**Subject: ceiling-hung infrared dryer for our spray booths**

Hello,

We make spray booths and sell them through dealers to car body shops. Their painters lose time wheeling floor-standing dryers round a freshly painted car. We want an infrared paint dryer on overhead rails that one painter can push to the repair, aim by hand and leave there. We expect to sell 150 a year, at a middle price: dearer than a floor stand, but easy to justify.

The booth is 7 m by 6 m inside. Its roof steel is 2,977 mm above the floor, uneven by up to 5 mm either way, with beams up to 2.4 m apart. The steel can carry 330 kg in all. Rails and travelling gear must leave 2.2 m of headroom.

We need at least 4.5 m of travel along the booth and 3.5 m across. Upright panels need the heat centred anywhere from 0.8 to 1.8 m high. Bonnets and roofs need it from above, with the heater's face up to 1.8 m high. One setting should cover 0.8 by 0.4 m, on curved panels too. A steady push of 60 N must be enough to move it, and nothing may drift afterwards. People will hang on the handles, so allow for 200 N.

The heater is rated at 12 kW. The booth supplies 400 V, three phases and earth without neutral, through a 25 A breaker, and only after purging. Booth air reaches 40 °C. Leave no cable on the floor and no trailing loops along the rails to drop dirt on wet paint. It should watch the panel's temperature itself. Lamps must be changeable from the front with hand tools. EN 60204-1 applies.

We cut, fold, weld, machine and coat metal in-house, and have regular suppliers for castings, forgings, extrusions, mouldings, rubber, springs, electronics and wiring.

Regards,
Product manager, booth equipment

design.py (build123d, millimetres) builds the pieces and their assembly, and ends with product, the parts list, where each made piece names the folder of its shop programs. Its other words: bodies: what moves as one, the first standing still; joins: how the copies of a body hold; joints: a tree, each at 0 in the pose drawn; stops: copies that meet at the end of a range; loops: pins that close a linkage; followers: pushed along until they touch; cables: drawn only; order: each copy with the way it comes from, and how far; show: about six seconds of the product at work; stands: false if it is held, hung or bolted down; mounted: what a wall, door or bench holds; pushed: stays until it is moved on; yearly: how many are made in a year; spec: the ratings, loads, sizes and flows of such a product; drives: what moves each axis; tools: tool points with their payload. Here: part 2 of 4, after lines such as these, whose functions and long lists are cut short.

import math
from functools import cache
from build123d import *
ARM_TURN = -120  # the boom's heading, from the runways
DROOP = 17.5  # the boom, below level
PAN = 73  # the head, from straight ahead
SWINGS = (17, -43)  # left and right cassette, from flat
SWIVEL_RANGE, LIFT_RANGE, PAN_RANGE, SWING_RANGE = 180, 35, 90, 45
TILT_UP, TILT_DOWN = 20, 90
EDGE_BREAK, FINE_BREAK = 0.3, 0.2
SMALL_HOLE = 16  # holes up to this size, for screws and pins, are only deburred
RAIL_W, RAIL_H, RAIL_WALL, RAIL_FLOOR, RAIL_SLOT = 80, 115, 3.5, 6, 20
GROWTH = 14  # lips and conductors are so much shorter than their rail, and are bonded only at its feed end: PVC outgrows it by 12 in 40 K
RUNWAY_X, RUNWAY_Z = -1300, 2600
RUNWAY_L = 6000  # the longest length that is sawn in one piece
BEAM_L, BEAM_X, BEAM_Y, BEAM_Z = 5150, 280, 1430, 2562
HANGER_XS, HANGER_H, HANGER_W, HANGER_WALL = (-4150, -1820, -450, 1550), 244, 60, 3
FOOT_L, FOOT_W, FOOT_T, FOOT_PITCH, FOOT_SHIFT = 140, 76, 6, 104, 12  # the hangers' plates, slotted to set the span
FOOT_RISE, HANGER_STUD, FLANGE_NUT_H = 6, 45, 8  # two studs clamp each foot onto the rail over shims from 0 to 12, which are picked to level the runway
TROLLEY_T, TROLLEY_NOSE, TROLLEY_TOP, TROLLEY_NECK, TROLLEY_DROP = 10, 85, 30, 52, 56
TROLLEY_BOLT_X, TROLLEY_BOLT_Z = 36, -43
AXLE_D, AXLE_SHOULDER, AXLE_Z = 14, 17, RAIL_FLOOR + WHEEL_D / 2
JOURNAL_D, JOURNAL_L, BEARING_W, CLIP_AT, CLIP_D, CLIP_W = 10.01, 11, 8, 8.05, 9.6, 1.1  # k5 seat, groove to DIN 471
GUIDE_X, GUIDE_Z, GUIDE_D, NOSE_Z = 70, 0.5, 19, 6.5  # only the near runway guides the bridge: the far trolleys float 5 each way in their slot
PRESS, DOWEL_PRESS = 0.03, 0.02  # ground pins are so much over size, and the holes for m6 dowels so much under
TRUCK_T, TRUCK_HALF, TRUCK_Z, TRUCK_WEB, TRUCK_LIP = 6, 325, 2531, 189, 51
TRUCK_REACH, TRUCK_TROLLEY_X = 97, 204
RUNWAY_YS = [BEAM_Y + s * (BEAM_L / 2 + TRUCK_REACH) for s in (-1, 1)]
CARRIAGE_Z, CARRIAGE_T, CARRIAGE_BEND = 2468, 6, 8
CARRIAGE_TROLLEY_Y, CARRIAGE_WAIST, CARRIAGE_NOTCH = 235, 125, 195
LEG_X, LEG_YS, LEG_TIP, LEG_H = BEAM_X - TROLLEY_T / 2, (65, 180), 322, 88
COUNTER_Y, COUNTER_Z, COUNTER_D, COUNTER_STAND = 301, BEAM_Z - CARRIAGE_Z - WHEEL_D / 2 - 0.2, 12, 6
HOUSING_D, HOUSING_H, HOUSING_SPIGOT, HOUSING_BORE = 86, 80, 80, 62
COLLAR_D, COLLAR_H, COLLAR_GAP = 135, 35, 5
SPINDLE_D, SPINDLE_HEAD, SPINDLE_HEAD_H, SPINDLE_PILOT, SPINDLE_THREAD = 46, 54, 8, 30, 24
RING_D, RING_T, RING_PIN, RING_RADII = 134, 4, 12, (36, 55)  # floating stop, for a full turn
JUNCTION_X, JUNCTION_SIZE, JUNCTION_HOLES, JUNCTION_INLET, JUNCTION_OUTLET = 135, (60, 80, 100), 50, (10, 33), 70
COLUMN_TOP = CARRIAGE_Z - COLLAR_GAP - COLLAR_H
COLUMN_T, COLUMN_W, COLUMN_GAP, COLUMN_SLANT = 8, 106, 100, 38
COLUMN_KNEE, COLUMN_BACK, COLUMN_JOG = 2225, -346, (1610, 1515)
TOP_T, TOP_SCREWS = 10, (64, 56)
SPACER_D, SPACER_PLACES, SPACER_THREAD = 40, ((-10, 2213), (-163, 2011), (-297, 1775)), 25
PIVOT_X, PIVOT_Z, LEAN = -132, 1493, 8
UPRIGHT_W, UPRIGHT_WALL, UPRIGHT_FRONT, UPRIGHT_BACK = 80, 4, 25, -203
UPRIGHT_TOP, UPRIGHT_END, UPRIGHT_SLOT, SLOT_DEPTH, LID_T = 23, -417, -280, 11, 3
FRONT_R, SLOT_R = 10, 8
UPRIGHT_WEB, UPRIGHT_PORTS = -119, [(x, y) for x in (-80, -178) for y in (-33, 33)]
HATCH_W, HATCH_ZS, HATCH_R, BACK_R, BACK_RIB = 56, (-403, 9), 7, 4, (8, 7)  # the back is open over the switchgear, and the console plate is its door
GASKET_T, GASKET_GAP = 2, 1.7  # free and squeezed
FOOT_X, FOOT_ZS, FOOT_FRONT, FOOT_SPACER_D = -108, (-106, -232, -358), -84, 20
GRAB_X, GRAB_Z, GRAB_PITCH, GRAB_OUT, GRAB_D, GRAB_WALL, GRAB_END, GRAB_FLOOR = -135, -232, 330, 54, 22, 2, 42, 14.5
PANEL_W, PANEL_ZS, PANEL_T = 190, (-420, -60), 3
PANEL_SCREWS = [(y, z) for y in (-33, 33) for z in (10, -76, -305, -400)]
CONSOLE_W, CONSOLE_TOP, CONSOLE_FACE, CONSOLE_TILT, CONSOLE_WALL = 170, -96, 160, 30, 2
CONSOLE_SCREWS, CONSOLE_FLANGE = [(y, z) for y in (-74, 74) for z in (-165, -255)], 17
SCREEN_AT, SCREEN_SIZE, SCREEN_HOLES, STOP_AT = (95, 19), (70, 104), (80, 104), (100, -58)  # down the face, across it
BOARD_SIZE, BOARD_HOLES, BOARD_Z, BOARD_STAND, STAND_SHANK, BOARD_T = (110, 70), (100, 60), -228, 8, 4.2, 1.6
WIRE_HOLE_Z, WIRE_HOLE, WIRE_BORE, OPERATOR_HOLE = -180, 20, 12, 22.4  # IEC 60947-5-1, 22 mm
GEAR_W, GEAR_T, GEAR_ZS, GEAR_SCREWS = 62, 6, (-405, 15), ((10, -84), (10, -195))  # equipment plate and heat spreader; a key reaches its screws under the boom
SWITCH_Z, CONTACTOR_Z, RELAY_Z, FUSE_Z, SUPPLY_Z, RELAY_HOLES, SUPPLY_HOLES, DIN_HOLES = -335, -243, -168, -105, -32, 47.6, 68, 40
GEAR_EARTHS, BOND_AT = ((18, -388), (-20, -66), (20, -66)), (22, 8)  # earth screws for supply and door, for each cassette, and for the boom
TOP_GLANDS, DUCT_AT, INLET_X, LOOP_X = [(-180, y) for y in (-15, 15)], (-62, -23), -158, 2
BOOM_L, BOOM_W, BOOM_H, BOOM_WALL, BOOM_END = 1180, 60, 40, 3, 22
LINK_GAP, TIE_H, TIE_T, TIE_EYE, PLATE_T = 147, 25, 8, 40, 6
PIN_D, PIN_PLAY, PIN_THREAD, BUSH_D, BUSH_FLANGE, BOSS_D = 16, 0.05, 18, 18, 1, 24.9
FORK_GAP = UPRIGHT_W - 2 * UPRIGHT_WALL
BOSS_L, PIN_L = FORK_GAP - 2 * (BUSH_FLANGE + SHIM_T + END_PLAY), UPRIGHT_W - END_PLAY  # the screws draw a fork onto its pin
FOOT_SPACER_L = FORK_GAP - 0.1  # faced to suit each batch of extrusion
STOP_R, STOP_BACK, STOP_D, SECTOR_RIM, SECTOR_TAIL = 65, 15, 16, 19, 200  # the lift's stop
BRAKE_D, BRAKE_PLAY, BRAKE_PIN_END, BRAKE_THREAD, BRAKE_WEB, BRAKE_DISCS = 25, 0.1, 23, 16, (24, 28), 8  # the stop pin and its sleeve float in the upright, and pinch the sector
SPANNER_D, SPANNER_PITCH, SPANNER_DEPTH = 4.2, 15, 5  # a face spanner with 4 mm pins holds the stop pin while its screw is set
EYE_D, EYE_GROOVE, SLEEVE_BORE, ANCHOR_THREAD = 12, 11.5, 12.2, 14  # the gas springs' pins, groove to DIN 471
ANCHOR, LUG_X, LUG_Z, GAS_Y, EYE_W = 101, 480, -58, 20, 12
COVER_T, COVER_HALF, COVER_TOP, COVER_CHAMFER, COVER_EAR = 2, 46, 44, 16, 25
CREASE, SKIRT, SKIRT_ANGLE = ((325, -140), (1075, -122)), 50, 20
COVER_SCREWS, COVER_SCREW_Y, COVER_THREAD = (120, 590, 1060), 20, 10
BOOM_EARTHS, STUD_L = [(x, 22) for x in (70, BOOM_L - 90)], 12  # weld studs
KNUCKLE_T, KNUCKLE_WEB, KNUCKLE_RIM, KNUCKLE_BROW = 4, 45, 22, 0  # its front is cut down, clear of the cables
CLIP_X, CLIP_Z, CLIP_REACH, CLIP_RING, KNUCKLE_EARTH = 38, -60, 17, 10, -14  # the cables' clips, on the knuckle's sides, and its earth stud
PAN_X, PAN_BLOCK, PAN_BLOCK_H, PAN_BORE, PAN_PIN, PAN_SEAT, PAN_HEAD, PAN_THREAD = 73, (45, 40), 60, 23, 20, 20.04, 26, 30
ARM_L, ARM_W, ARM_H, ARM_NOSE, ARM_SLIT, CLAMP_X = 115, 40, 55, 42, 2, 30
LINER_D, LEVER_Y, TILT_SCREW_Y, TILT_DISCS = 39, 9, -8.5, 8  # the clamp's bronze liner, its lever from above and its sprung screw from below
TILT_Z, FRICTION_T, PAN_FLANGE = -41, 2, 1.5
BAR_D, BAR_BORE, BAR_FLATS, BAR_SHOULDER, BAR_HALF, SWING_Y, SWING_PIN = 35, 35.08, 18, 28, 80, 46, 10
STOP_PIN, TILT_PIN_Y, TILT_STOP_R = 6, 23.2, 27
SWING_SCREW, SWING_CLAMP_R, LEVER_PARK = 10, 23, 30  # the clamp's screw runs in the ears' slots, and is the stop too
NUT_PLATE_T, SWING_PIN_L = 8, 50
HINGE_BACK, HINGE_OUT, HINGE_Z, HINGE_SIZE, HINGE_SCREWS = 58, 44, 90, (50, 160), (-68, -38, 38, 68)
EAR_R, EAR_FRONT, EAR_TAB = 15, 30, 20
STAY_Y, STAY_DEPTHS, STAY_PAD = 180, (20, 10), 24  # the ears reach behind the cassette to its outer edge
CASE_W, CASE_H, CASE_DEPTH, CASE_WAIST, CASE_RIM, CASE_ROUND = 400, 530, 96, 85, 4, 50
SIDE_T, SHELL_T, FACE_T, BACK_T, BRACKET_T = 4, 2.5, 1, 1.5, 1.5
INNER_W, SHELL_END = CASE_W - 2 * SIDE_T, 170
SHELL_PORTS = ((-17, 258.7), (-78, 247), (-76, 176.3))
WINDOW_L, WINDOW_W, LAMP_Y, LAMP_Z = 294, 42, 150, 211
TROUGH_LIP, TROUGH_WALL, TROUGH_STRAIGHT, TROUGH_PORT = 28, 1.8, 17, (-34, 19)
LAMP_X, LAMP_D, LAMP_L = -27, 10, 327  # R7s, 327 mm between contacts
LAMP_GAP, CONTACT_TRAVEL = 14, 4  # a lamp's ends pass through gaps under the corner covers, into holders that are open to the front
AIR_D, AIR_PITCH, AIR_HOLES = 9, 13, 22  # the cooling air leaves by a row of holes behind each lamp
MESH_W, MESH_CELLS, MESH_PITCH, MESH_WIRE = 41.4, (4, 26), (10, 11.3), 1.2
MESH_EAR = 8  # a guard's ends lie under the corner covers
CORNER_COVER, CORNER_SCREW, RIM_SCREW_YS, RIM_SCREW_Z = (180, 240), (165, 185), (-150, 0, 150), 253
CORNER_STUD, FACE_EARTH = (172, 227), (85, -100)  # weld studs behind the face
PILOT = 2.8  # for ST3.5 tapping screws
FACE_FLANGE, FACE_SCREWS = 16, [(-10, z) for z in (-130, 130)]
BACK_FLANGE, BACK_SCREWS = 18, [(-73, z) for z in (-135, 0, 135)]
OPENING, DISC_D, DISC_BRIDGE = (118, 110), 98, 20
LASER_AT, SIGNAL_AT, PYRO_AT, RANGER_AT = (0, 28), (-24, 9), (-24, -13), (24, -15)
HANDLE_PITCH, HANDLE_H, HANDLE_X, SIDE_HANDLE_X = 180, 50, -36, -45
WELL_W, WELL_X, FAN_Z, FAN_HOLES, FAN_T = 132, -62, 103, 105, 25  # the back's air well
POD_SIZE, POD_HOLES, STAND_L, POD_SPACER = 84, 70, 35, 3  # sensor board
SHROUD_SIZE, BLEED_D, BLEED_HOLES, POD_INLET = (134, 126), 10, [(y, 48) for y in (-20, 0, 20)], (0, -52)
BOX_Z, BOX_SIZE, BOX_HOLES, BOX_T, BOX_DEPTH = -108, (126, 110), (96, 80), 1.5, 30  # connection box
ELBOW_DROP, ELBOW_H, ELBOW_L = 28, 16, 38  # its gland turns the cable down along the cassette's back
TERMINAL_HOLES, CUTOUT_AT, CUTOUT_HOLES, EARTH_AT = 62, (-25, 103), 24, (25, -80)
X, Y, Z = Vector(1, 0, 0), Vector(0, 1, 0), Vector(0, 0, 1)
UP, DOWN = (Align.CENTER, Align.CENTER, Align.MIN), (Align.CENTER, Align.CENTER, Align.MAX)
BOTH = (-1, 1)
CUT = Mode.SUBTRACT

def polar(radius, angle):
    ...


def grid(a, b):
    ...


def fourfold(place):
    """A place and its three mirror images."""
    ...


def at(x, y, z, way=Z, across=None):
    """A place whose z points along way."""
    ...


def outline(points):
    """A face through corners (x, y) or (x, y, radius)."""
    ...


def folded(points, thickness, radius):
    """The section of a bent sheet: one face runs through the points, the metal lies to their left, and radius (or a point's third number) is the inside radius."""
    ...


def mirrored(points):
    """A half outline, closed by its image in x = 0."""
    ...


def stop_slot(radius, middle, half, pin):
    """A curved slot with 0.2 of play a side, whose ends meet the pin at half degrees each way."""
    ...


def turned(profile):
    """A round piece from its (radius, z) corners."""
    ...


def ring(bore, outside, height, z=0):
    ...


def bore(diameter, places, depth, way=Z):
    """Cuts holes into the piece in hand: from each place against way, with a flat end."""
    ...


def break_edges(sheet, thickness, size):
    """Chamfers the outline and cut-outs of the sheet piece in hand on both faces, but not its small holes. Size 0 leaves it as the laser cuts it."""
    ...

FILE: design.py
def make_collar():
    r, hole = COLLAR_D / 2, SPINDLE_D / 2
    with BuildPart() as part:
        add(turned([(SPINDLE_HEAD / 2 + 0.25, 0), (r - 1, 0), (r, 1), (r, COLLAR_H - 1), (r - 1, COLLAR_H), (hole, COLLAR_H), (hole, SPINDLE_HEAD_H + 0.5), (hole + 0.5, SPINDLE_HEAD_H), (SPINDLE_HEAD / 2 + 0.25, SPINDLE_HEAD_H)]))
        with Locations(grid(*TOP_SCREWS)):
            Hole(5)
        with Locations((0, RING_RADII[0])):
            Hole((RING_PIN - DOWEL_PRESS) / 2)
    return part.part


def make_stop_ring():
    """Each slot gives half of the swivel's turn."""
    with BuildPart() as part:
        with BuildSketch():
            Circle(RING_D / 2)
            Circle(SPINDLE_D / 2 + 0.15, mode=CUT)
            add(stop_slot(RING_RADII[0], 0, SWIVEL_RANGE / 2, RING_PIN), mode=CUT)
            add(stop_slot(RING_RADII[1], 180, SWIVEL_RANGE / 2, RING_PIN), mode=CUT)
        extrude(amount=RING_T)
    return part.part


# ---- Column, upright and console


def on_upright(x, z):
    """A point of the upright, on the column's plates."""
    c, s = polar(1, LEAN)
    return PIVOT_X + x * c - z * s, PIVOT_Z + x * s + z * c


def make_column_plate(side, edge):
    half, slope = COLUMN_W / 2, math.tan(math.radians(COLUMN_SLANT))
    mitre, low_knee = COLUMN_W * math.tan(math.radians(COLUMN_SLANT / 2)), COLUMN_KNEE + (COLUMN_BACK + half) / slope
    high, low = COLUMN_JOG
    end, front, back = UPRIGHT_END - LID_T, FOOT_FRONT, FOOT_FRONT - COLUMN_W
    with BuildPart() as part:
        with BuildSketch(Plane.XZ):
            add(outline([(half, COLUMN_TOP), (-half, COLUMN_TOP), (-half, COLUMN_KNEE, 80), (COLUMN_BACK, low_knee, 110), (COLUMN_BACK, high + 42, 40), (COLUMN_BACK + 20, high + 12, 15), (COLUMN_BACK + 20, low - 14),
                         (*on_upright(back, end), 8), (*on_upright(front, end), 8), (on_upright(front, 20)[0], low - 14), (on_upright(front, 20)[0], high + 14, 20),
                         (COLUMN_BACK + COLUMN_W, high + 110, 100), (COLUMN_BACK + COLUMN_W, low_knee - mitre, 80), (half, COLUMN_KNEE - mitre, 110)]))
            with Locations(*SPACER_PLACES, *[on_upright(FOOT_X, z) for z in FOOT_ZS]):
                Circle(5.5, mode=CUT)
            with Locations([on_upright(GRAB_X, GRAB_Z + s * GRAB_PITCH / 2) for s in BOTH]):
                Circle(3, mode=CUT)
        extrude(amount=COLUMN_GAP, both=True)
        with BuildSketch(Plane.YZ):
            inner = [(side * COLUMN_GAP / 2, COLUMN_TOP), (side * COLUMN_GAP / 2, high), (side * UPRIGHT_W / 2, low), (side * UPRIGHT_W / 2, 1000)]
            add(folded(inner[::side], COLUMN_T, 8))
        extrude(amount=400, both=True, mode=Mode.INTERSECT)
        break_edges(part, COLUMN_T, edge)
    return part.part


def make_left_column_plate(edge=EDGE_BREAK):
    return make_column_plate(1, edge)


def make_right_column_plate(edge=EDGE_BREAK):
    return make_column_plate(-1, edge)


def make_column_top():
    with BuildPart() as part:
        with BuildSketch():
            Rectangle(COLUMN_W, COLUMN_GAP)
            Circle(SPINDLE_PILOT / 2 + 0.15, mode=CUT)
            with Locations(grid(*TOP_SCREWS)):
                Circle(5.5, mode=CUT)
        extrude(amount=-TOP_T)
    return part.part


def make_tapped_bar(d, length, thread, depth):
    """A round bar about the origin, chamfered and tapped at both ends."""
    r, half = d / 2, length / 2
    end = [(r, half - 0.8), (r - 0.8, half), (thread / 2, half), (thread / 2, half - depth), (0, half - depth)]
    return turned([(x, -z) for x, z in end[::-1]] + end)


def make_column_spacer():
    return make_tapped_bar(SPACER_D, COLUMN_GAP, 10, SPACER_THREAD)


def make_foot_spacer():
    return make_tapped_bar(FOOT_SPACER_D, FOOT_SPACER_L, 10, SPACER_THREAD)


def upright_section():
    half, inside, (rib_x, rib_y) = UPRIGHT_W / 2, FORK_GAP / 2, BACK_RIB
    with BuildSketch() as section:
        add(outline([(UPRIGHT_FRONT, -half, FRONT_R), (UPRIGHT_FRONT, half, FRONT_R), (UPRIGHT_BACK, half, BACK_R), (UPRIGHT_BACK, -half, BACK_R)]))
        fork = [(UPRIGHT_FRONT - UPRIGHT_WALL, inside, 6), (UPRIGHT_WEB, inside, 0.5)]
        cell = [(UPRIGHT_WEB - UPRIGHT_WALL, inside, 2), (UPRIGHT_BACK + rib_x, inside, 1), (UPRIGHT_BACK + rib_x, inside - rib_y, 1), (UPRIGHT_BACK + UPRIGHT_WALL, inside - rib_y, 1)]
        for room in (fork, cell):
            add(outline(room + [(x, -y, r) for x, y, r in room[::-1]]), mode=CUT)
        with Locations(UPRIGHT_PORTS):
            RectangleRounded(9, 9, 2)
            Circle(1.65, mode=CUT)
        with Locations([(x, y * 0.9) for x, y in UPRIGHT_PORTS]):
            Rectangle(1.5, 5, mode=CUT)
    return section.sketch


def hatch():
    return outline(mirrored([(HATCH_W / 2, z, HATCH_R) for z in HATCH_ZS]))


STOP_AT_UPRIGHT = polar(STOP_R, -90 - STOP_BACK)


def make_upright():
    with BuildPart() as part:
        with BuildSketch(Plane.XY.offset(UPRIGHT_END)):
            add(upright_section())
        extrude(amount=UPRIGHT_TOP - UPRIGHT_END)
        foot, top = part.faces().filter_by(Axis.Z).sort_by(Axis.Z)
        chamfer([edge for wire in (foot.outer_wire(), top.outer_wire(), top.inner_wires().sort_by(Axis.X)[-1]) for edge in wire.edges()], EDGE_BREAK)
        with BuildSketch(Plane.YZ.offset(UPRIGHT_FRONT)):
            add(outline(mirrored([(FORK_GAP / 2, UPRIGHT_SLOT, SLOT_R), (FORK_GAP / 2, UPRIGHT_TOP + 1)])))
        extrude(amount=-SLOT_DEPTH, mode=CUT)
        with BuildSketch(Plane.YZ.offset(UPRIGHT_BACK)):
            add(hatch())
        extrude(amount=UPRIGHT_WALL + 1, mode=CUT)
        side = UPRIGHT_W / 2
        bore(PIN_D, [(0, side, z) for z in (0, -LINK_GAP)], UPRIGHT_W, Y)
        bore(EYE_D, [(0, side, -ANCHOR)], UPRIGHT_W, Y)
        bore(BRAKE_D, [(STOP_AT_UPRIGHT[0], side, STOP_AT_UPRIGHT[1])], UPRIGHT_W, Y)
        chamfer([edge for edge in part.edges(Select.LAST) if edge.is_closed and abs(edge.center().Y) > side - 1], EDGE_BREAK)
        bore(11, [(FOOT_X, side, z) for z in FOOT_ZS], UPRIGHT_W, Y)
        bore(5.5, [(UPRIGHT_WEB, y, z) for y, z in (*GEAR_SCREWS, BOND_AT)], UPRIGHT_WALL, X)
        bore(4, [(UPRIGHT_BACK, y, z) for y, z in PANEL_SCREWS], BACK_RIB[0], -X)
    return part.part


def make_lid(front, front_radius, holes):
    half = UPRIGHT_W / 2 - 0.2
    with BuildPart() as part:
        with BuildSketch():
            add(outline([(front, -half, front_radius), (front, half, front_radius), (UPRIGHT_BACK, half, BACK_R), (UPRIGHT_BACK, -half, BACK_R)]))
            with Locations(UPRIGHT_PORTS):
                Circle(2.3, mode=CUT)
            for place, d in holes:
                with Locations(place):
                    Circle(d / 2, mode=CUT)
        extrude(amount=LID_T)
    return part.part


def make_top_lid():
    return make_lid(-42, 4, [*[(place, 20.4) for place in TOP_GLANDS], (DUCT_AT, 21)])


def make_bottom_lid():
    return make_lid(UPRIGHT_FRONT, FRONT_R, [((INLET_X, 0), 25.4), ((LOOP_X, 0), 21)])


GEAR_TAPS = [*[(s * DIN_HOLES / 2, z) for z in (SWITCH_Z, CONTACTOR_Z, FUSE_Z) for s in BOTH], *[(s * RELAY_HOLES / 2, RELAY_Z) for s in BOTH], *[(0, SUPPLY_Z + s * SUPPLY_HOLES / 2) for s in BOTH], *GEAR_EARTHS]


def make_gear_plate():
    low, high = GEAR_ZS
    with BuildPart() as part:
        with BuildSketch(Plane.YZ):
            add(outline(mirrored([(GEAR_W / 2, low, 4), (GEAR_W / 2, high, 4)])))
            with Locations(*GEAR_SCREWS, BOND_AT):
                Circle(2.5, mode=CUT)
            with Locations(GEAR_TAPS):
                Circle(2, mode=CUT)
        extrude(amount=-GEAR_T)
    return part.part


def make_console_plate(edge=EDGE_BREAK):
    """The switchgear's door; a tongue runs up the upright's back."""
    (low, high), tongue = PANEL_ZS, UPRIGHT_W / 2
    with BuildPart() as part:
        with BuildSketch(Plane.YZ):
            add(outline(mirrored([(PANEL_W / 2, low, 12), (PANEL_W / 2, high, 12), (tongue, high, 6), (tongue, UPRIGHT_TOP, 4)])))
            for places, d in (([*PANEL_SCREWS, GEAR_EARTHS[0]], 4.5), (CONSOLE_SCREWS, 4.6), ([(0, WIRE_HOLE_Z)], WIRE_HOLE), ([(0, SWITCH_Z)], OPERATOR_HOLE),
                              ([(y, BOARD_Z + z) for y, z in grid(*BOARD_HOLES)], STAND_SHANK)):
                with Locations(places):
                    Circle(d / 2, mode=CUT)
        extrude(amount=-PANEL_T)
        break_edges(part, PANEL_T, edge)
    return part.part


def make_door_gasket():
    with BuildPart() as part:
        with BuildSketch(Plane.YZ):
            add(outline(mirrored([(UPRIGHT_W / 2 - 1, z, 4) for z in (UPRIGHT_END, UPRIGHT_TOP)])))
            add(hatch(), mode=CUT)
            with Locations(PANEL_SCREWS):
                Circle(2.25, mode=CUT)
        extrude(amount=GASKET_T)
    return part.part


CONSOLE_PLANE = Plane((0, 0, CONSOLE_TOP), x_dir=(-polar(1, CONSOLE_TILT)[1], 0, -polar(1, CONSOLE_TILT)[0]), z_dir=(-polar(1, CONSOLE_TILT)[0], 0, polar(1, CONSOLE_TILT)[1]))


def make_console():
    """A folded wedge: the sloping face, its underside, and two cheeks with flanges that lie on the console plate. Its seams are closed with sealant."""
    t, half, root = CONSOLE_WALL, CONSOLE_W / 2, 2 * CONSOLE_WALL
    depth = CONSOLE_FACE * math.tan(math.radians(CONSOLE_TILT))
    high, low = (z + s * 10 for s, (_, z) in zip((1, -1), CONSOLE_SCREWS))
    corners = [CONSOLE_PLANE.from_local_coords((x, 0, z)) for x, z in ((root, 0), (CONSOLE_FACE, 0), (CONSOLE_FACE, root / 2 - depth))]
    with BuildPart() as part:
        with BuildSketch(Plane(CONSOLE_PLANE.from_local_coords((22, 0, 0)), x_dir=Y, z_dir=CONSOLE_PLANE.x_dir)):
            add(folded([(-half, depth), (-half, 0), (half, 0), (half, depth)], t, t))
        extrude(amount=CONSOLE_FACE - root - 22)
        split(bisect_by=Plane.YZ.offset(-root), keep=Keep.BOTTOM)
        with BuildSketch(Plane.XZ):
            add(folded([(corner.X, corner.Z) for corner in corners], t, t))
        extrude(amount=half - root, both=True)
        for s in BOTH:
            with BuildSketch(Plane.XY.offset(low)):
                add(folded([(0, s * (half - CONSOLE_FLANGE)), (0, s * half), (-root - 1, s * half)][::s], t, t))
            extrude(amount=high - low)
        bore(3.3, [(0, y, z) for y, z in CONSOLE_SCREWS], t, X)
        with BuildSketch(CONSOLE_PLANE):
            with Locations((SCREEN_AT[0], -SCREEN_AT[1])):
                Rectangle(SCREEN_SIZE[0] + 0.8, SCREEN_SIZE[1] + 0.8)
                with Locations(grid(*SCREEN_HOLES)):
                    Circle(1.15)
            with Locations((STOP_AT[0], -STOP_AT[1])):
                Circle(OPERATOR_HOLE / 2)
        extrude(amount=-t, mode=CUT)
    return part.part


def make_board(size, holes, d):
    with BuildPart() as part:
        with BuildSketch():
            Rectangle(*size)
            with Locations(grid(*holes)):
                Circle(d / 2, mode=CUT)
        extrude(amount=BOARD_T)
    return part.part


def make_control_board():
    return make_board(BOARD_SIZE, BOARD_HOLES, 3.2)


def make_sensor_board():
    return make_board((POD_SIZE, POD_SIZE), (POD_HOLES, POD_HOLES), 4.3)


GRAB_L = GRAB_PITCH - 2 * (GRAB_END - 10) - 0.4


def make_grab_tube():
    return ring(GRAB_D - 2 * GRAB_WALL, GRAB_D, GRAB_L, -GRAB_L / 2)


# ---- Boom


def make_boom_tube():
    with BuildPart() as part:
        with BuildSketch(Plane.YZ.offset(-BOOM_END)):
            RectangleRounded(BOOM_W, BOOM_H, 2 * BOOM_WALL)
            RectangleRounded(BOOM_W - 2 * BOOM_WALL, BOOM_H - 2 * BOOM_WALL, BOOM_WALL, mode=CUT)
        extrude(amount=BOOM_L + 2 * BOOM_END)
        bore(BOSS_D + 0.1, [(x, BOOM_W / 2, 0) for x in (0, BOOM_L)], BOOM_W, Y)
    return part.part


def make_pivot_boss():
    r, half = BOSS_D / 2, BOSS_L / 2
    end = [(r, half - 0.5), (r - 0.5, half), (BUSH_D / 2 + 0.4, half), (BUSH_D / 2, half - 0.4)]
    return turned([(x, -z) for x, z in end[::-1]] + end)


def make_pivot_pin():
    return make_tapped_bar(PIN_D - PIN_PLAY, PIN_L, 8, PIN_THREAD)


def make_tie_rod(edge=EDGE_BREAK):
    with BuildPart() as part:
        with BuildSketch(Plane.XZ):
            with Locations((BOOM_L / 2, 0)):
                Rectangle(BOOM_L, TIE_H)
            with Locations((0, 0), (BOOM_L, 0)):
                Circle(TIE_EYE / 2)
                Circle(BOSS_D / 2 + 0.1, mode=CUT)
        extrude(amount=TIE_T / 2, both=True)
        break_edges(part, TIE_T, edge)
    return part.part


def make_stop_sector():
    """Its tail spreads the stop's load along the tube's thin wall."""
    top, rim = -BOOM_H / 2, STOP_R + SECTOR_RIM
    with BuildPart() as part:
        with BuildSketch(Plane.XZ):
            Circle(rim)
            with Locations((0, top)):
                Rectangle(3 * rim, 2 * rim, align=(Align.CENTER, Align.MIN), mode=CUT)
            add(outline([(-BOOM_END + 2, top), polar(rim + 30, -153), (-2 * rim, top)]), mode=CUT)
            add(outline([(0, top), polar(rim, -45), (SECTOR_TAIL, top - 6, 3), (SECTOR_TAIL, top)]))
            add(stop_slot(STOP_R, -90 - STOP_BACK + LEAN, LIFT_RANGE, STOP_D), mode=CUT)
        extrude(amount=PLATE_T / 2, both=True)
    return part.part


def make_spring_lug():
    top = -BOOM_H / 2 - LUG_Z
    with BuildPart() as part:
        with BuildSketch(Plane.XZ):
            add(outline([(-45, top), (-45, top - 6), (-8, -17, 14), (14, -17, 14), (95, top - 6), (95, top)]))
            Circle(EYE_D / 2, mode=CUT)
        extrude(amount=PLATE_T / 2, both=True)
    return part.part


LUG_CLIP = GAS_Y + EYE_W / 2 + 0.1
SPRING_PIN_END = LUG_CLIP + 4


def make_spring_pin():
    r = (EYE_D + PRESS) / 2
    half = [(r, LUG_CLIP), (EYE_GROOVE / 2, LUG_CLIP), (EYE_GROOVE / 2, LUG_CLIP + CLIP_W), (r, LUG_CLIP + CLIP_W), (r, SPRING_PIN_END - 0.8), (r - 0.8, SPRING_PIN_END), (0, SPRING_PIN_END)]
    return turned([(x, -z) for x, z in half[::-1]] + half)


def make_anchor_pin():
    return make_tapped_bar(EYE_D - PIN_PLAY, PIN_L, 6, ANCHOR_THREAD)


INNER_SLEEVE, OUTER_SLEEVE = 2 * GAS_Y - EYE_W - 0.4, FORK_GAP / 2 - GAS_Y - EYE_W / 2 - 0.3


def make_inner_sleeve():
    return ring(SLEEVE_BORE, 18, INNER_SLEEVE, -INNER_SLEEVE / 2)


def make_outer_sleeve():
    return ring(SLEEVE_BORE, 18, OUTER_SLEEVE, -OUTER_SLEEVE / 2)


BRAKE_FACE = PLATE_T / 2 + FRICTION_T  # from the sector's middle
SPANNER_HOLES = [(0, s * SPANNER_PITCH / 2, -UPRIGHT_W / 2) for s in BOTH]


def make_lift_stop_pin():
    head, r, out, end = (BRAKE_D - BRAKE_PLAY) / 2, STOP_D / 2, -UPRIGHT_W / 2, BRAKE_PIN_END
    with BuildPart() as part:
        add(turned([(0, out), (head - 0.8, out), (head, out + 0.8), (head, -BRAKE_FACE - 0.5), (head - 0.5, -BRAKE_FACE), (r, -BRAKE_FACE), (r, end - 0.8), (r - 0.8, end),
                    (5, end), (5, end - BRAKE_THREAD), (0, end - BRAKE_THREAD)]))
        bore(SPANNER_D, SPANNER_HOLES, SPANNER_DEPTH, -Z)
    return part.part


def make_brake_sleeve():
    r, seat, out, (low, high) = (BRAKE_D - BRAKE_PLAY) / 2, (STOP_D + BRAKE_PLAY) / 2, UPRIGHT_W / 2, BRAKE_WEB
    return turned([(seat + 0.5, BRAKE_FACE), (r - 0.5, BRAKE_FACE), (r, BRAKE_FACE + 0.5), (r, out - 0.5), (r - 0.5, out), (10.25, out), (10.25, high), (5.5, high), (5.5, low), (seat, low), (seat, BRAKE_FACE + 0.5)])


def make_cover(side, edge):
    """Half of the boom's cover: a side with an ear at each pivot, a chamfered top and a skirt that leans in."""
    (x0, z0), (x1, z1) = CREASE
    wall, shoulder, ear = side * COVER_HALF, COVER_TOP - COVER_CHAMFER, COVER_EAR
    along = Vector(x1 - x0, 0, z1 - z0)
    with BuildPart() as part:
        with BuildSketch(Plane.XZ.offset(-wall)):
            add(outline([(-ear, ear, ear), (-ear, -ear - 2, 20), (60, -40, 100), (185, -47, 200), (x0 - 45, z0 + 40, 150), (x0, z0 + 8), (x0, z0), (x1, z1), (x1, -85, 30), (BOOM_L + ear, -ear + 4, 20), (BOOM_L + ear, ear, ear)]))
            with Locations((0, 0), (BOOM_L, 0)):
                Circle(12.5, mode=CUT)
        extrude(amount=COVER_T, dir=Y * -side)
        with BuildSketch(Plane.YZ.offset(ear)):
            add(folded([(wall, ear), (wall, shoulder), (side * (COVER_HALF - COVER_CHAMFER), COVER_TOP), (side * 0.25, COVER_TOP)][::side], COVER_T, COVER_T))
        extrude(amount=BOOM_L - 2 * ear)
        with BuildSketch(Plane((x0, 0, z0), x_dir=Y, z_dir=along)):
            down, inward = polar(SKIRT, SKIRT_ANGLE)
            add(folded([(wall - side * inward, -2 - down), (wall, -2), (wall, 0)][::side], COVER_T, COVER_T))
        extrude(amount=along.length)
        bore(5.5, [(x, side * COVER_SCREW_Y, COVER_TOP) for x in COVER_SCREWS], COVER_T)
        break_edges(part, COVER_T, edge)
    return part.part


def make_left_cover(edge=EDGE_BREAK):
    return make_cover(1, edge)


def make_right_cover(edge=EDGE_BREAK):
    return make_cover(-1, edge)


COVER_STAND = COVER_TOP - COVER_T - BOOM_H / 2


def make_cover_stud():
    return turned([(0, 0), (4, 0), (4, COVER_STAND), (2.5, COVER_STAND), (2.5, COVER_STAND - COVER_THREAD), (0, COVER_STAND - COVER_THREAD)])


# ---- Head

LOW_PIVOT = polar(LINK_GAP, LEAN - 90)
PAN_TOP = -ARM_H / 2 - FRICTION_T - PAN_FLANGE  # the block's top, from the tilt axis


def make_knuckle():
    half, face, low = UPRIGHT_W / 2, KNUCKLE_WEB + KNUCKLE_T, LOW_PIVOT[1] - KNUCKLE_RIM
    with BuildPart() as part:
        with BuildSketch(Plane.XY.offset(low)):
            add(folded([(-KNUCKLE_RIM, -half), (face, -half), (face, half), (-KNUCKLE_RIM, half)], KNUCKLE_T, KNUCKLE_T))
        extrude(amount=KNUCKLE_RIM - low)
        with BuildSketch(Plane.XZ):
            add(outline([(face, KNUCKLE_BROW), (CLIP_X - 6, KNUCKLE_BROW, 8), (10, KNUCKLE_RIM, 16), (-KNUCKLE_RIM - 3, KNUCKLE_RIM, 16), (LOW_PIVOT[0] - KNUCKLE_RIM + 3, low, 16), (face, low)]))
        extrude(amount=half, both=True, mode=Mode.INTERSECT)
        bore(PIN_D, [(0, half, 0), (LOW_PIVOT[0], half, LOW_PIVOT[1])], UPRIGHT_W, Y)
        bore(5, [(CLIP_X - CLIP_REACH, half, CLIP_Z)], UPRIGHT_W, Y)
    return part.part


PAN_BLOCK_X = KNUCKLE_WEB + KNUCKLE_T + PAN_BLOCK[0] / 2 - PAN_X


def make_pan_block():
    with BuildPart() as part:
        with Locations((PAN_BLOCK_X, 0, 0)):
            Box(*PAN_BLOCK, PAN_BLOCK_H, align=DOWN)
        Hole(PAN_BORE / 2)
    return part.part


PAN_FOOT = PAN_TOP - PAN_BLOCK_H - PAN_FLANGE


def make_pan_pin():
    top, seat, run, end = ARM_H / 2, PAN_SEAT / 2, (PAN_PIN - PIN_PLAY) / 2, PAN_FOOT - PAN_THREAD
    return turned([(0, top + 4), (PAN_HEAD / 2 - 0.5, top + 4), (PAN_HEAD / 2, top + 3.5), (PAN_HEAD / 2, top), (seat, top), (seat, 1 - top), (run, -top), (run, PAN_FOOT - 0.5), (run - 0.5, PAN_FOOT - 1),
                   (8, PAN_FOOT - 1), (8, end + 1.5), (6.5, end), (0, end)])


TILT_STOP_ANGLE = 90 - (TILT_UP + TILT_DOWN) / 2 - math.degrees(math.asin(STOP_PIN / TILT_STOP_R))
TILT_STOPS = [polar(TILT_STOP_R, 180 + s * TILT_STOP_ANGLE) for s in BOTH]
CROSS_PIN_WAY = Vector(-polar(1, (TILT_DOWN - TILT_UP) / 2)[1], 0, polar(1, (TILT_DOWN - TILT_UP) / 2)[0])


def make_pan_arm():
    with BuildPart() as part:
        with BuildSketch():
            add(outline([(-ARM_W / 2, -ARM_W / 2, ARM_W / 2), (ARM_L + ARM_NOSE, -ARM_W / 2), (ARM_L + ARM_NOSE, ARM_W / 2), (-ARM_W / 2, ARM_W / 2, ARM_W / 2)]))
            Circle(PAN_PIN / 2, mode=CUT)
        extrude(amount=ARM_H / 2, both=True)
        bore(LINER_D, [(ARM_L, ARM_W / 2, 0)], ARM_W, Y)
        bore(STOP_PIN - DOWEL_PRESS, [(ARM_L + x, ARM_W / 2, z) for x, z in TILT_STOPS], ARM_W, Y)
        for d, y, side in ((8, LEVER_Y, 1), (10, TILT_SCREW_Y, -1)):
            bore(d, [(ARM_L + CLAMP_X, y, side * ARM_H / 2)], ARM_H, Z * side)
            bore(d + 1, [(ARM_L + CLAMP_X, y, side * ARM_H / 2)], ARM_H / 2, Z * side)
        with Locations((ARM_L + ARM_NOSE, 0, 0)):
            Box(2 * ARM_NOSE, ARM_W, ARM_SLIT, mode=CUT)
    return part.part


def make_crossbar():
    with BuildPart() as part:
        Cylinder(BAR_D / 2, 2 * BAR_HALF, rotation=(90, 0, 0))
        chamfer(part.edges().filter_by(GeomType.CIRCLE), 1)
        with Locations([(0, s * (BAR_SHOULDER + 30), t * (BAR_FLATS / 2 + 10)) for s, t in grid(2, 2)]):
            Box(BAR_D + 2, 60, 20, mode=CUT)
        bore(SWING_PIN - DOWEL_PRESS, [(0, s * SWING_Y, BAR_D / 2) for s in BOTH], BAR_D)
        bore(SWING_SCREW + 0.2, [(0, s * (SWING_Y + SWING_CLAMP_R), BAR_D / 2) for s in BOTH], BAR_D)
        bore(STOP_PIN - DOWEL_PRESS, [CROSS_PIN_WAY * BAR_D + Y * (s * TILT_PIN_Y) for s in BOTH], 2 * BAR_D, CROSS_PIN_WAY)
    return part.part


EAR_Z, EAR_HOLE = BAR_FLATS / 2 + FRICTION_T, SWING_PIN + 0.1
STAY_AT = (HINGE_BACK + 1 - CASE_WAIST, HINGE_OUT + CASE_W / 2 + STAY_Y)  # on the back panel, from the swing pin


def make_ear(edge=EDGE_BREAK):
    """About the swing pin; the cassette lies toward +y, and the stay runs behind it."""
    root, nose, inner, tip = HINGE_OUT - PLATE_T, EAR_R * math.sqrt(2), STAY_AT[0] - 2, STAY_AT[1] + STAY_PAD / 2
    deep, slim = (inner - depth for depth in STAY_DEPTHS)
    with BuildPart() as part:
        with BuildSketch():
            add(outline([(0, -nose, EAR_R), (EAR_FRONT, EAR_FRONT - nose, 15), (EAR_FRONT, root, 3), (EAR_TAB / 2, root), (EAR_TAB / 2, HINGE_OUT - 2), (-EAR_TAB / 2, HINGE_OUT - 2), (-EAR_TAB / 2, root),
                         (inner, root, 2), (inner, tip), (slim, tip, 5), (deep, -deep - nose, 25)]))
            Circle(EAR_HOLE / 2, mode=CUT)
            add(stop_slot(SWING_CLAMP_R, 90, SWING_RANGE, SWING_SCREW), mode=CUT)
        extrude(amount=PLATE_T)
        break_edges(part, PLATE_T, edge)
    return part.part


def make_nut_plate():
    """The swing lever's nut, under the lower ear; the swing pin keeps it from turning."""
    with BuildPart() as part:
        with BuildSketch():
            with Locations((0, SWING_CLAMP_R / 2)):
                SlotCenterToCenter(SWING_CLAMP_R, 26, 90)
            Circle(SWING_PIN / 2 + 0.25, mode=CUT)
            with Locations((0, SWING_CLAMP_R)):
                Circle(SWING_SCREW / 2, mode=CUT)
        extrude(amount=-NUT_PLATE_T)
    return part.part


def make_stay_pad():
    with BuildPart() as part:
        with BuildSketch():
            Rectangle(STAY_PAD, 2 * EAR_Z)
            SlotCenterToCenter(2, 6.6, mode=CUT)
        extrude(amount=PLATE_T)
    return part.part


def make_hinge_plate():
    with BuildPart() as part:
        with BuildSketch(Plane.XZ.offset(-HINGE_OUT)):
            RectangleRounded(*HINGE_SIZE, 8)
            with Locations([(0, s * (EAR_Z + PLATE_T / 2)) for s in BOTH]):
                Rectangle(EAR_TAB + 0.2, PLATE_T + 0.2, mode=CUT)
            with Locations([(0, z) for z in HINGE_SCREWS]):
                Circle(3.3, mode=CUT)
            with Locations([(BACK_SCREWS[-1][0] + HINGE_BACK, s * (BACK_SCREWS[-1][1] - HINGE_Z)) for s in BOTH]):
                Circle(4, mode=CUT)  # clears a side screw's head
        extrude(amount=PLATE_T)
    return part.part


# ---- Cassette

CASE_EDGE = [(CASE_RIM, CASE_H / 2), (-CASE_DEPTH, CASE_H / 2, CASE_ROUND), (-CASE_DEPTH, SHELL_END + 26, 30), (-CASE_WAIST, SHELL_END)]
FACE_H, MESH_L, LAMP_ROOM = CASE_H - 10, WINDOW_L + 2 * MESH_EAR, LAMP_L / 2 + CONTACT_TRAVEL + 0.5
RIM_SCREWS = [(y, s * RIM_SCREW_Z) for y in RIM_SCREW_YS for s in BOTH]
SIDE_SCREWS = [(x, s * z) for x, z in SHELL_PORTS for s in BOTH] + FACE_SCREWS + BACK_SCREWS


def shell_section():
    top = CASE_H / 2
    with BuildSketch() as section:
        add(folded([(*p[:2], p[2] - SHELL_T) if len(p) > 2 else p for p in CASE_EDGE] + [(WELL_X + 6, SHELL_END)], SHELL_T, 1))
        add(outline([(CASE_RIM, top - 1), (CASE_RIM, FACE_H / 2 + 0.4, 0.5), (-FACE_T, FACE_H / 2 + 0.4), (-FACE_T, RIM_SCREW_Z - 7, 0.5), (-FACE_T - SHELL_T, RIM_SCREW_Z - 7, 0.5), (-FACE_T - SHELL_T, top - 1)]))
        with Locations(SHELL_PORTS):
            Circle(4.2)
            Circle(1.4, mode=CUT)
        for (x, z), turn in zip(SHELL_PORTS, (-90, -45, 90)):
            with Locations(Pos(x, z) * Rot(0, 0, turn)):
                Rectangle(5, 1.3, align=(Align.MIN, Align.CENTER), mode=CUT)
    return section.sketch


def make_shell():
    with BuildPart() as part:
        with BuildSketch(Plane.XZ):
            add(shell_section())
        extrude(amount=INNER_W / 2, both=True)
        bore(PILOT, [(-FACE_T, y, RIM_SCREW_Z) for y in RIM_SCREW_YS], SHELL_T, X)
    return part.part


def make_top_shell():
    with BuildPart() as part:
        add(make_shell())
        bore(6.6, [(HANDLE_X, s * HANDLE_PITCH / 2, CASE_H / 2) for s in BOTH], SHELL_T)
    return part.part


def make_bottom_shell():
    return make_shell()

def make_side(holes, d, edge):
    with BuildPart() as part:
        with BuildSketch(Plane.XZ):
            upper = [(*CASE_EDGE[0], 2), *CASE_EDGE[1:3], (*CASE_EDGE[3], 30)]
            add(outline(upper + [(x, -z, r) for x, z, r in upper[::-1]]))
            with Locations(SIDE_SCREWS):
                Circle(2, mode=CUT)
            with Locations(holes):
                Circle(d / 2, mode=CUT)
        extrude(amount=SIDE_T / 2, both=True)
        break_edges(part, SIDE_T, edge)
    return part.part


def make_outer_side(edge=EDGE_BREAK):
    return make_side([(SIDE_HANDLE_X, s * HANDLE_PITCH / 2) for s in BOTH], 6.6, edge)


def make_inner_side(edge=EDGE_BREAK):
    return make_side([(-HINGE_BACK, HINGE_Z + z) for z in HINGE_SCREWS], 8.7, edge)


def make_face_plate(edge=FINE_BREAK):
    half, slots = INNER_W / 2, ((WINDOW_L + 0.4, 2 * TROUGH_LIP + 0.4), (MESH_L + 0.6, MESH_W + 0.6), (2 * LAMP_ROOM, LAMP_GAP))
    with BuildPart() as part:
        with BuildSketch(Plane.XY):
            add(folded([(-FACE_FLANGE, -half), (0, -half), (0, half), (-FACE_FLANGE, half)], FACE_T, 1.5))
        extrude(amount=RIM_SCREW_Z - 12, both=True)
        with BuildSketch(Plane.YZ):
            Rectangle(INNER_W - 2 * (FACE_T + 1.5), FACE_H)
        extrude(amount=-FACE_T)
        with BuildSketch(Plane.YZ):
            RectangleRounded(*OPENING, 30)
            Circle(DISC_D / 2, mode=CUT)
            Rectangle(2 * OPENING[0], DISC_BRIDGE, mode=CUT)
            for slot in slots:
                with Locations([(0, s * LAMP_Z) for s in BOTH]):
                    Rectangle(*slot)
                with Locations([(s * LAMP_Y, 0) for s in BOTH]):
                    Rectangle(*slot[::-1])
            for place, d in ((LASER_AT, 8), (SIGNAL_AT, 9), (PYRO_AT, 11), (RANGER_AT, 18)):
                with Locations(place):
                    Circle(d / 2)
            with Locations(RIM_SCREWS):
                Circle(2)
            with Locations(fourfold(CORNER_SCREW)):
                Circle(2.25)
        extrude(amount=-FACE_T, mode=CUT)
        bore(2.7, [(x, half, z) for x, z in FACE_SCREWS], INNER_W, Y)
        if edge:
            front = part.faces().sort_by(Axis.X)[-1]
            openings = [e for wire in front.inner_wires() for e in wire.edges() if not e.is_closed or e.radius > SMALL_HOLE / 2]
            chamfer(openings + front.outer_wire().edges().filter_by(Axis.Y), edge)
    return part.part


def make_back_panel(edge=FINE_BREAK):
    half, back, well = INNER_W / 2, 1 - CASE_WAIST, WELL_W / 2
    with BuildPart() as part:
        with BuildSketch(Plane.XY):
            left = [(back + BACK_FLANGE, half), (back, half), (back, well), (WELL_X, well)]
            add(folded(left + [(x, -y) for x, y in left[::-1]], BACK_T, BACK_T))
        extrude(amount=SHELL_END - 0.3, both=True)
        with BuildSketch(Plane.YZ.offset(WELL_X)):
            with Locations((0, FAN_Z)):
                Circle(54)
            with Locations((0, BOX_Z)):
                RectangleRounded(48, 16, 2)
            for places, d in (([(y, FAN_Z + z) for y, z in grid(FAN_HOLES, FAN_HOLES)], 4.6), (grid(POD_HOLES, POD_HOLES) + [(y, BOX_Z + z) for y, z in grid(*BOX_HOLES)] + [EARTH_AT], 4.5),
                              ([(s * TERMINAL_HOLES / 2, BOX_Z) for s in BOTH], PILOT)):
                with Locations(places):
                    Circle(d / 2)
        extrude(amount=BACK_T, mode=CUT)
        bore(8.7, [(back, s * STAY_Y, HINGE_Z) for s in BOTH], BACK_T, -X)
        bore(PILOT, [(x, half, z) for x, z in BACK_SCREWS], INNER_W, Y)
        break_edges(part, BACK_T, edge)
    return part.part


def make_tray(size, wall, holes):
    """Its floor lies on z = 0, and its walls reach down."""
    (w, h), root = size, 2 * BOX_T
    with BuildPart() as part:
        for plane, span, length in ((Plane.XZ, w, h), (Plane.YZ, h, w)):
            with BuildSketch(plane):
                add(folded([(span / 2, -wall), (span / 2, BOX_T), (-span / 2, BOX_T), (-span / 2, -wall)], BOX_T, BOX_T))
            extrude(amount=length / 2 - root, both=True)
        for places, d in holes:
            with Locations(places):
                Hole(d / 2)
    return part.part


def make_connection_box():
    return make_tray(BOX_SIZE, BOX_DEPTH - 0.3, [([(0, ELBOW_DROP)], 20.4), (grid(*BOX_HOLES), 4.5)])


SHROUD_X = WELL_X + BACK_T + STAND_L + BOX_T


def make_sensor_shroud():
    """Shuts the face's centre opening off from the fan, whose air must so pass the lamps; a little fresh air bleeds in over the sensors."""
    return make_tray(SHROUD_SIZE, -SHROUD_X - FACE_T - 0.3, [([(y, -z) for y, z in (*BLEED_HOLES, POD_INLET)], BLEED_D), (grid(POD_HOLES, POD_HOLES), 4.5)])


def trough_section():
    inside, outside, centre = WINDOW_W / 2, WINDOW_W / 2 + TROUGH_WALL, -TROUGH_STRAIGHT
    x, y = TROUGH_PORT
    with BuildSketch() as section:
        with Locations((centre, 0)):
            Circle(outside)
            Circle(inside, mode=CUT)
            Rectangle(60, 60, align=(Align.MIN, Align.CENTER), mode=CUT)
        for s in BOTH:
            add(outline([(a, s * b) for a, b in [(centre, inside), (-3, inside), (-3, inside - 1.5), (-FACE_T, inside - 1.5), (-FACE_T, inside), (1.2, inside), (1.2, TROUGH_LIP), (-FACE_T, TROUGH_LIP),
                                                 (-FACE_T, TROUGH_LIP + 3), (-3, TROUGH_LIP + 3), (-3, outside), (centre, outside)]]))
            with Locations(Pos(x, s * y) * Rot(0, 0, s * 132)):
                Circle(3.2)
                Circle(1.15, mode=CUT)
                Rectangle(4, 1.1, align=(Align.MIN, Align.CENTER), mode=CUT)
    return section.sketch


AIR_PLACES = [(-TROUGH_STRAIGHT - WINDOW_W / 2 - TROUGH_WALL, 0, (k - (AIR_HOLES - 1) / 2) * AIR_PITCH) for k in range(AIR_HOLES)]


def make_reflector():
    with BuildPart() as part:
        with BuildSketch():
            add(trough_section())
        extrude(amount=WINDOW_L / 2, both=True)
        bore(AIR_D, AIR_PLACES, 2 * TROUGH_WALL, -X)
    return part.part


def make_mesh_guard(edge=FINE_BREAK):
    """Lies on the reflector's ribs, flush with the face."""
    width, length = (pitch - MESH_WIRE for pitch in MESH_PITCH)
    with BuildPart() as cell:
        Box(width, length, FACE_T)
        if edge:
            with BuildSketch(Plane.XY.offset(-FACE_T / 2)):
                Rectangle(width + 2 * edge, length + 2 * edge)
            extrude(amount=edge, taper=45)
            mirror(about=Plane.XY)
    with BuildPart() as part:
        with BuildSketch(Plane.YZ):
            Rectangle(MESH_W, MESH_L)
        extrude(amount=-FACE_T)
        break_edges(part, FACE_T, edge)
        with Locations(Plane.YZ.offset(-FACE_T / 2)), GridLocations(*MESH_PITCH, *MESH_CELLS):
            add(cell.part, mode=CUT)
    return part.part


def make_corner(side):
    """Joins two reflectors and carries a lamp holder for each, on two tabs between which the lamp's end passes. Side 1 is the corner at +y, +z, and has an ear for a cut-out."""
    end, root, half, depth, gap = WINDOW_L / 2, WINDOW_L / 2 + 2 * BRACKET_T, 25, -42, LAMP_GAP / 2
    x, y = TROUGH_PORT
    with BuildPart() as part:
        with BuildSketch(Plane.YZ.offset(-FACE_T)):
            rim, waist = LAMP_Y + half + 7, LAMP_Z - half - 8
            low_gap = [(LAMP_Y - gap, root), (LAMP_Y - gap, LAMP_ROOM), (LAMP_Y + gap, LAMP_ROOM), (LAMP_Y + gap, root)]
            high_gap = [(root, LAMP_Z + gap), (LAMP_ROOM, LAMP_Z + gap), (LAMP_ROOM, LAMP_Z - gap), (root, LAMP_Z - gap)]
            add(outline([(side * a, *rest) for a, *rest in [(LAMP_Y - half, root), *low_gap, (rim, root, 2), (rim, LAMP_Z + half, 4), (root, LAMP_Z + half), *high_gap, (root, waist, 2), (LAMP_Y - half, waist, 2)]]))
            for (a, b), d in ((CORNER_SCREW, 5.4), (CORNER_STUD, 6)):
                with Locations((side * a, b)):
                    Circle(d / 2, mode=CUT)
        extrude(amount=-BRACKET_T)
        for s in BOTH:
            with BuildSketch(Plane.XY.offset(LAMP_Z + s * gap)):
                add(folded([(-FACE_T, side * root), (-FACE_T, side * end), (depth, side * end)][::-side], BRACKET_T, BRACKET_T))
            extrude(amount=half - gap, dir=Z * s)
            with BuildSketch(Plane.XZ.offset(-side * LAMP_Y - s * gap)):
                add(folded([(depth, end), (-FACE_T, end), (-FACE_T, root)], BRACKET_T, BRACKET_T))
            extrude(amount=half - gap, dir=Y * s)
        if side > 0:
            (middle, place), reach = CUTOUT_AT, CUTOUT_HOLES / 2
            with BuildSketch(Plane.XY.offset(end)):
                add(outline([(middle - 11, LAMP_Y - half), (middle - 11, place - reach - 6, 4), (middle + 11, place - reach - 6, 4), (middle + 11, LAMP_Y - half)]))
                with Locations([(middle, place + s * reach) for s in BOTH]):
                    Circle(1.7, mode=CUT)
            extrude(amount=BRACKET_T)
        bore(3.4, [(x, side * end, LAMP_Z + s * y) for s in BOTH], BRACKET_T, Y * -side)
        bore(3.4, [(x, side * LAMP_Y + s * y, end) for s in BOTH], BRACKET_T, -Z)
    return part.part


def make_right_corner():
    return make_corner(1)


def make_left_corner():
    return make_corner(-1)


def make_corner_cover():
    """Keyed between two reflectors' lips, it holds an end of each guard; two covers come off for a lamp change."""
    (out, top), end, inner, waist = CORNER_COVER, WINDOW_L / 2 + 0.2, LAMP_Y - TROUGH_LIP, LAMP_Z - TROUGH_LIP - 0.2
    with BuildPart() as part:
        with BuildSketch(Plane.YZ):
            add(outline([(inner, end), (out, end), (out, top, 3), (end, top), (end, waist), (inner, waist)]))
            with Locations(CORNER_SCREW):
                Circle(2.25, mode=CUT)
        extrude(amount=FACE_T / 2, both=True)
    return part.part



# The booth's floor lies below z = 0, which is the cassettes' underside.
BOOTH = Pos(0, 0, CASE_H / 2 + HINGE_Z - TILT_Z + polar(BOOM_L, DROOP)[1] - PIVOT_Z)
RUNWAYS = [BOOTH * Pos(RUNWAY_X, y, RUNWAY_Z) for y in RUNWAY_YS]
BEAMS = [BOOTH * Pos(s * BEAM_X, BEAM_Y, BEAM_Z) * Rot(0, 0, 90) for s in (1, -1)]
TRUCKS = [BOOTH * Pos(0, BEAM_Y + s * BEAM_L / 2, TRUCK_Z) * Rot(0, 0, 90 + 90 * s) for s in BOTH]
CARRIAGE = BOOTH * Pos(0, 0, CARRIAGE_Z)
SWIVEL = CARRIAGE * Rot(0, 0, ARM_TURN)
COLUMN = BOOTH * Rot(0, 0, ARM_TURN)
PIVOT = COLUMN * Pos(PIVOT_X, 0, PIVOT_Z)
UPRIGHT = PIVOT * Rot(0, -LEAN, 0)
BOOM = PIVOT * Rot(0, DROOP, 0)
TIE = PIVOT * Pos(LOW_PIVOT[0], 0, LOW_PIVOT[1]) * Rot(0, DROOP, 0)
KNUCKLE = BOOM * Pos(BOOM_L, 0, 0) * Rot(0, -DROOP, 0)
PAN_AXIS = KNUCKLE * Pos(PAN_X, 0, TILT_Z)
HEAD = PAN_AXIS * Rot(0, 0, PAN)
BAR = HEAD * Pos(ARM_L, 0, 0)
HINGES = [BAR * Pos(0, s * SWING_Y, 0) * Rot(0, 0, swing) for s, swing in zip(BOTH, SWINGS)]
BRACKETS = [hinge * Rot(90 - 90 * s, 0, 0) for s, hinge in zip(BOTH, HINGES)]
CASES = [hinge * Pos(HINGE_BACK, s * (HINGE_OUT + CASE_W / 2), -HINGE_Z) for s, hinge in zip(BOTH, HINGES)]


def point(frame, x=0, y=0, z=0):
    return [round(v, 4) for v in (frame * Pos(x, y, z)).position]


def heading(frame, way):
    return [round(v, 6) for v in (frame * Pos(Vector(way))).position - frame.position]


def gas_line(droop):
    """From a gas spring's anchor to its lug, with the boom so far below level."""
    return (Rot(0, droop, 0) * Pos(LUG_X, 0, LUG_Z)).position - (Rot(0, -LEAN, 0) * Pos(0, 0, -ANCHOR)).position


GAS_L = gas_line(DROOP).length
GAS = [UPRIGHT * Pos(0, s * GAS_Y, -ANCHOR) * Rot(0, LEAN - math.degrees(math.asin(gas_line(DROOP).Z / GAS_L)), 0) for s in BOTH]


def within(frames, places):
    return [frame * place for frame in frames for place in places]


def sides(x, y, z):
    """Two places that face away from y = 0."""
    return [at(x, s * y, z, Y * s) for s in BOTH]


# ---- Places of the repeated pieces

HANGERS = [BOOTH * Pos(x, y, RUNWAY_Z + RAIL_H) for y in RUNWAY_YS for x in HANGER_XS]
HANGER_BOLTS = within(HANGERS, [Pos(s * FOOT_PITCH / 2, 0, 0) for s in BOTH])
HANGER_SHIMS = within(HANGERS, [Rot(0, 0, turn) * Pos(FOOT_PITCH / 2, 0, 0) for turn in (180, 0)])
HANGER_NUTS = within(HANGER_BOLTS, [Pos(0, 0, FOOT_RISE + FOOT_T)])
LIPS = [Pos(0.4 - GROWTH / 2, 0, 0) * Rot(0, 0, turn) for turn in (0, 180)]
CAPS = within(RUNWAYS, [Rot(0, 0, turn) * Pos(RUNWAY_L / 2, 0, 0) for turn in (0, 180)])
BEAM_ENDS = within(TRUCKS, [at(s * BEAM_X, 0, BEAM_Z - TRUCK_Z, Z, -Y) for s in (1, -1)])
RAIL_ENDS = CAPS + BEAM_ENDS
LIVE_ENDS = [CAPS[1], BEAM_ENDS[0]]
TROLLEYS = [BOOTH * Pos(s * TRUCK_TROLLEY_X, y, RUNWAY_Z) * Rot(0, 0, 90 - 90 * s) for y in RUNWAY_YS for s in (1, -1)]
TROLLEYS += [BOOTH * Pos(t * BEAM_X, s * CARRIAGE_TROLLEY_Y, BEAM_Z) * Rot(0, 0, 90 * s) for t in (1, -1) for s in BOTH]
LIVE_TROLLEYS = [TROLLEYS[0], TROLLEYS[4]]
BOLT_SIDES = (-1, 1, 1, -1, -1, 1, 1, -1)
TROLLEY_BOLTS = [trolley * at(s * TROLLEY_BOLT_X, side * (TROLLEY_T / 2 + (TRUCK_T if k < 4 else CARRIAGE_T)), TROLLEY_BOLT_Z, Y * side) for k, (trolley, side) in enumerate(zip(TROLLEYS, BOLT_SIDES)) for s in BOTH]
STUDS = [CARRIAGE * at(CARRIAGE_T - LEG_X, s * COUNTER_Y, COUNTER_Z, X) for s in BOTH]
WHEELS = within(TROLLEYS, sides(0, AXLE_SHOULDER, AXLE_Z)) + within(STUDS, [Pos(0, 0, COUNTER_STAND)])
GUIDED = [0, 1, 4, 5, 6, 7]
GUIDES = [TROLLEYS[k] * Pos(GUIDE_X, 0, GUIDE_Z) for k in GUIDED]
TAPERS = [CARRIAGE, CARRIAGE * at(0, 0, HOUSING_H, -Z)]
JUNCTION = CARRIAGE * Pos(JUNCTION_X, 0, CARRIAGE_T)
GRABS = [UPRIGHT * at(GRAB_X, s * (UPRIGHT_W / 2 + COLUMN_T), GRAB_Z, Y * s, Z) for s in BOTH]
GRAB_ENDS = within(GRABS, [Rot(0, 0, turn) * Pos(-GRAB_PITCH / 2, 0, 0) for turn in (0, 180)])
GEAR = UPRIGHT * Pos(UPRIGHT_WEB - UPRIGHT_WALL, 0, 0)
SWITCH, CONTACTOR, FUSES, SUPPLY = (GEAR * at(-GEAR_T, 0, z, -X, Z) for z in (SWITCH_Z, CONTACTOR_Z, FUSE_Z, SUPPLY_Z))
RELAY, BOND = GEAR * at(-GEAR_T, 0, RELAY_Z, -X, Y), UPRIGHT * at(UPRIGHT_WEB, *BOND_AT, X)
TOP_LID, BOTTOM_LID = UPRIGHT * Pos(0, 0, UPRIGHT_TOP), UPRIGHT * Pos(0, 0, UPRIGHT_END - LID_T)
PANEL = UPRIGHT * Pos(UPRIGHT_BACK - GASKET_GAP, 0, 0)
CONSOLE = PANEL * Pos(-PANEL_T, 0, 0)
SCREEN = CONSOLE * Location(CONSOLE_PLANE) * Pos(SCREEN_AT[0], -SCREEN_AT[1])
STOP_BUTTON = CONSOLE * Location(CONSOLE_PLANE) * Pos(STOP_AT[0], -STOP_AT[1])
BOARD = PANEL * at(-BOARD_STAND - PANEL_T, 0, BOARD_Z, -X, Y)
PIVOTS = [BOOM, BOOM * Pos(BOOM_L, 0, 0), TIE, TIE * Pos(BOOM_L, 0, 0)]
ACROSS = at(0, 0, 0, Y)
LUG, ANCHOR_AT = BOOM * Pos(LUG_X, 0, LUG_Z), UPRIGHT * Pos(0, 0, -ANCHOR)
BRAKE = UPRIGHT * at(STOP_AT_UPRIGHT[0], 0, STOP_AT_UPRIGHT[1], -Y)
COVER_STANDS = [BOOM * Pos(x, s * COVER_SCREW_Y, BOOM_H / 2) for x in COVER_SCREWS for s in BOTH]
SWING_CLAMPS = [BAR * Pos(0, s * (SWING_Y + SWING_CLAMP_R), EAR_Z + PLATE_T) * Rot(0, 0, s * LEVER_PARK) for s in BOTH]
SWING_WASHERS = within(SWING_CLAMPS, [Pos(0, 0, z - EAR_Z - PLATE_T) for z in (BAR_FLATS / 2, EAR_Z + PLATE_T, -EAR_Z, -EAR_Z - PLATE_T - FRICTION_T)])
TILT_SPRINGS = BAR * at(CLAMP_X, TILT_SCREW_Y, -ARM_H / 2, -Z)
CLIPS = [KNUCKLE * at(CLIP_X - CLIP_REACH, s * UPRIGHT_W / 2, CLIP_Z, Y * s, X) for s in BOTH]
ARM_STUDS = [*[BOOM * Pos(*place, BOOM_H / 2) for place in BOOM_EARTHS], KNUCKLE * at(KNUCKLE_WEB, 0, KNUCKLE_EARTH, -X)]
STAY_PADS = within(BRACKETS, [at(*STAY_AT, 0, -X, Y)])
M20_GLANDS = [TOP_LID * Pos(*place, LID_T) for place in TOP_GLANDS]
INLET = BOTTOM_LID * at(INLET_X, 0, 0, -Z)

# ---- Places in a cassette

TROUGHS = [Pos(0, s * LAMP_Y, 0) for s in BOTH] + [Pos(0, 0, s * LAMP_Z) * Rot(90, 0, 0) for s in BOTH]
HOLDERS = within(TROUGHS, [Rot(turn, 0, 0) * Pos(0, 0, WINDOW_L / 2 + BRACKET_T) for turn in (0, 180)])
HALF_TURN = [Rot(turn, 0, 0) for turn in (0, 180)]
SIDE_Y = CASE_W / 2 - SIDE_T / 2
HANDLES = [[at(HANDLE_X, 0, CASE_H / 2, Z, Y), at(SIDE_HANDLE_X, s * CASE_W / 2, 0, Y * s, Z)] for s in BOTH]
WELL_IN, WELL_OUT = at(WELL_X + BACK_T, 0, 0, X, Y), at(WELL_X, 0, 0, -X, Y)
FAN, FILTER = WELL_IN * Pos(0, FAN_Z), WELL_OUT * Pos(0, -FAN_Z)
SHROUD, POD = at(SHROUD_X, 0, 0, -X, Y), WELL_IN * Pos(0, 0, STAND_L + BOX_T + POD_SPACER)
TERMINALS = at(WELL_X, 0, BOX_Z, -X, Z)
BOX = WELL_OUT * Pos(0, -BOX_Z, BOX_DEPTH)
ELBOW = BOX * at(0, ELBOW_DROP, BOX_T, Z, Y)
CUTOUTS = within(HALF_TURN, [at(*CUTOUT_AT, WINDOW_L / 2, -Z, Y)])
CORNER_COVERS = within(HALF_TURN, [Pos(FACE_T / 2, 0, 0) * Rot(0, 0, turn) for turn in (0, 180)])
FACE_STUDS = [at(-FACE_T, y, z, -X) for y, z in (*fourfold(CORNER_STUD), FACE_EARTH)]
FACE_NUTS = [stud * Pos(0, 0, seat) for stud, seat in zip(FACE_STUDS, 4 * [BRACKET_T] + [0.8])]
POD_STANDS, BOX_STANDS = [WELL_IN * Pos(place) for place in grid(POD_HOLES, POD_HOLES)], [WELL_OUT * Pos(y, z - BOX_Z) for y, z in grid(*BOX_HOLES)]
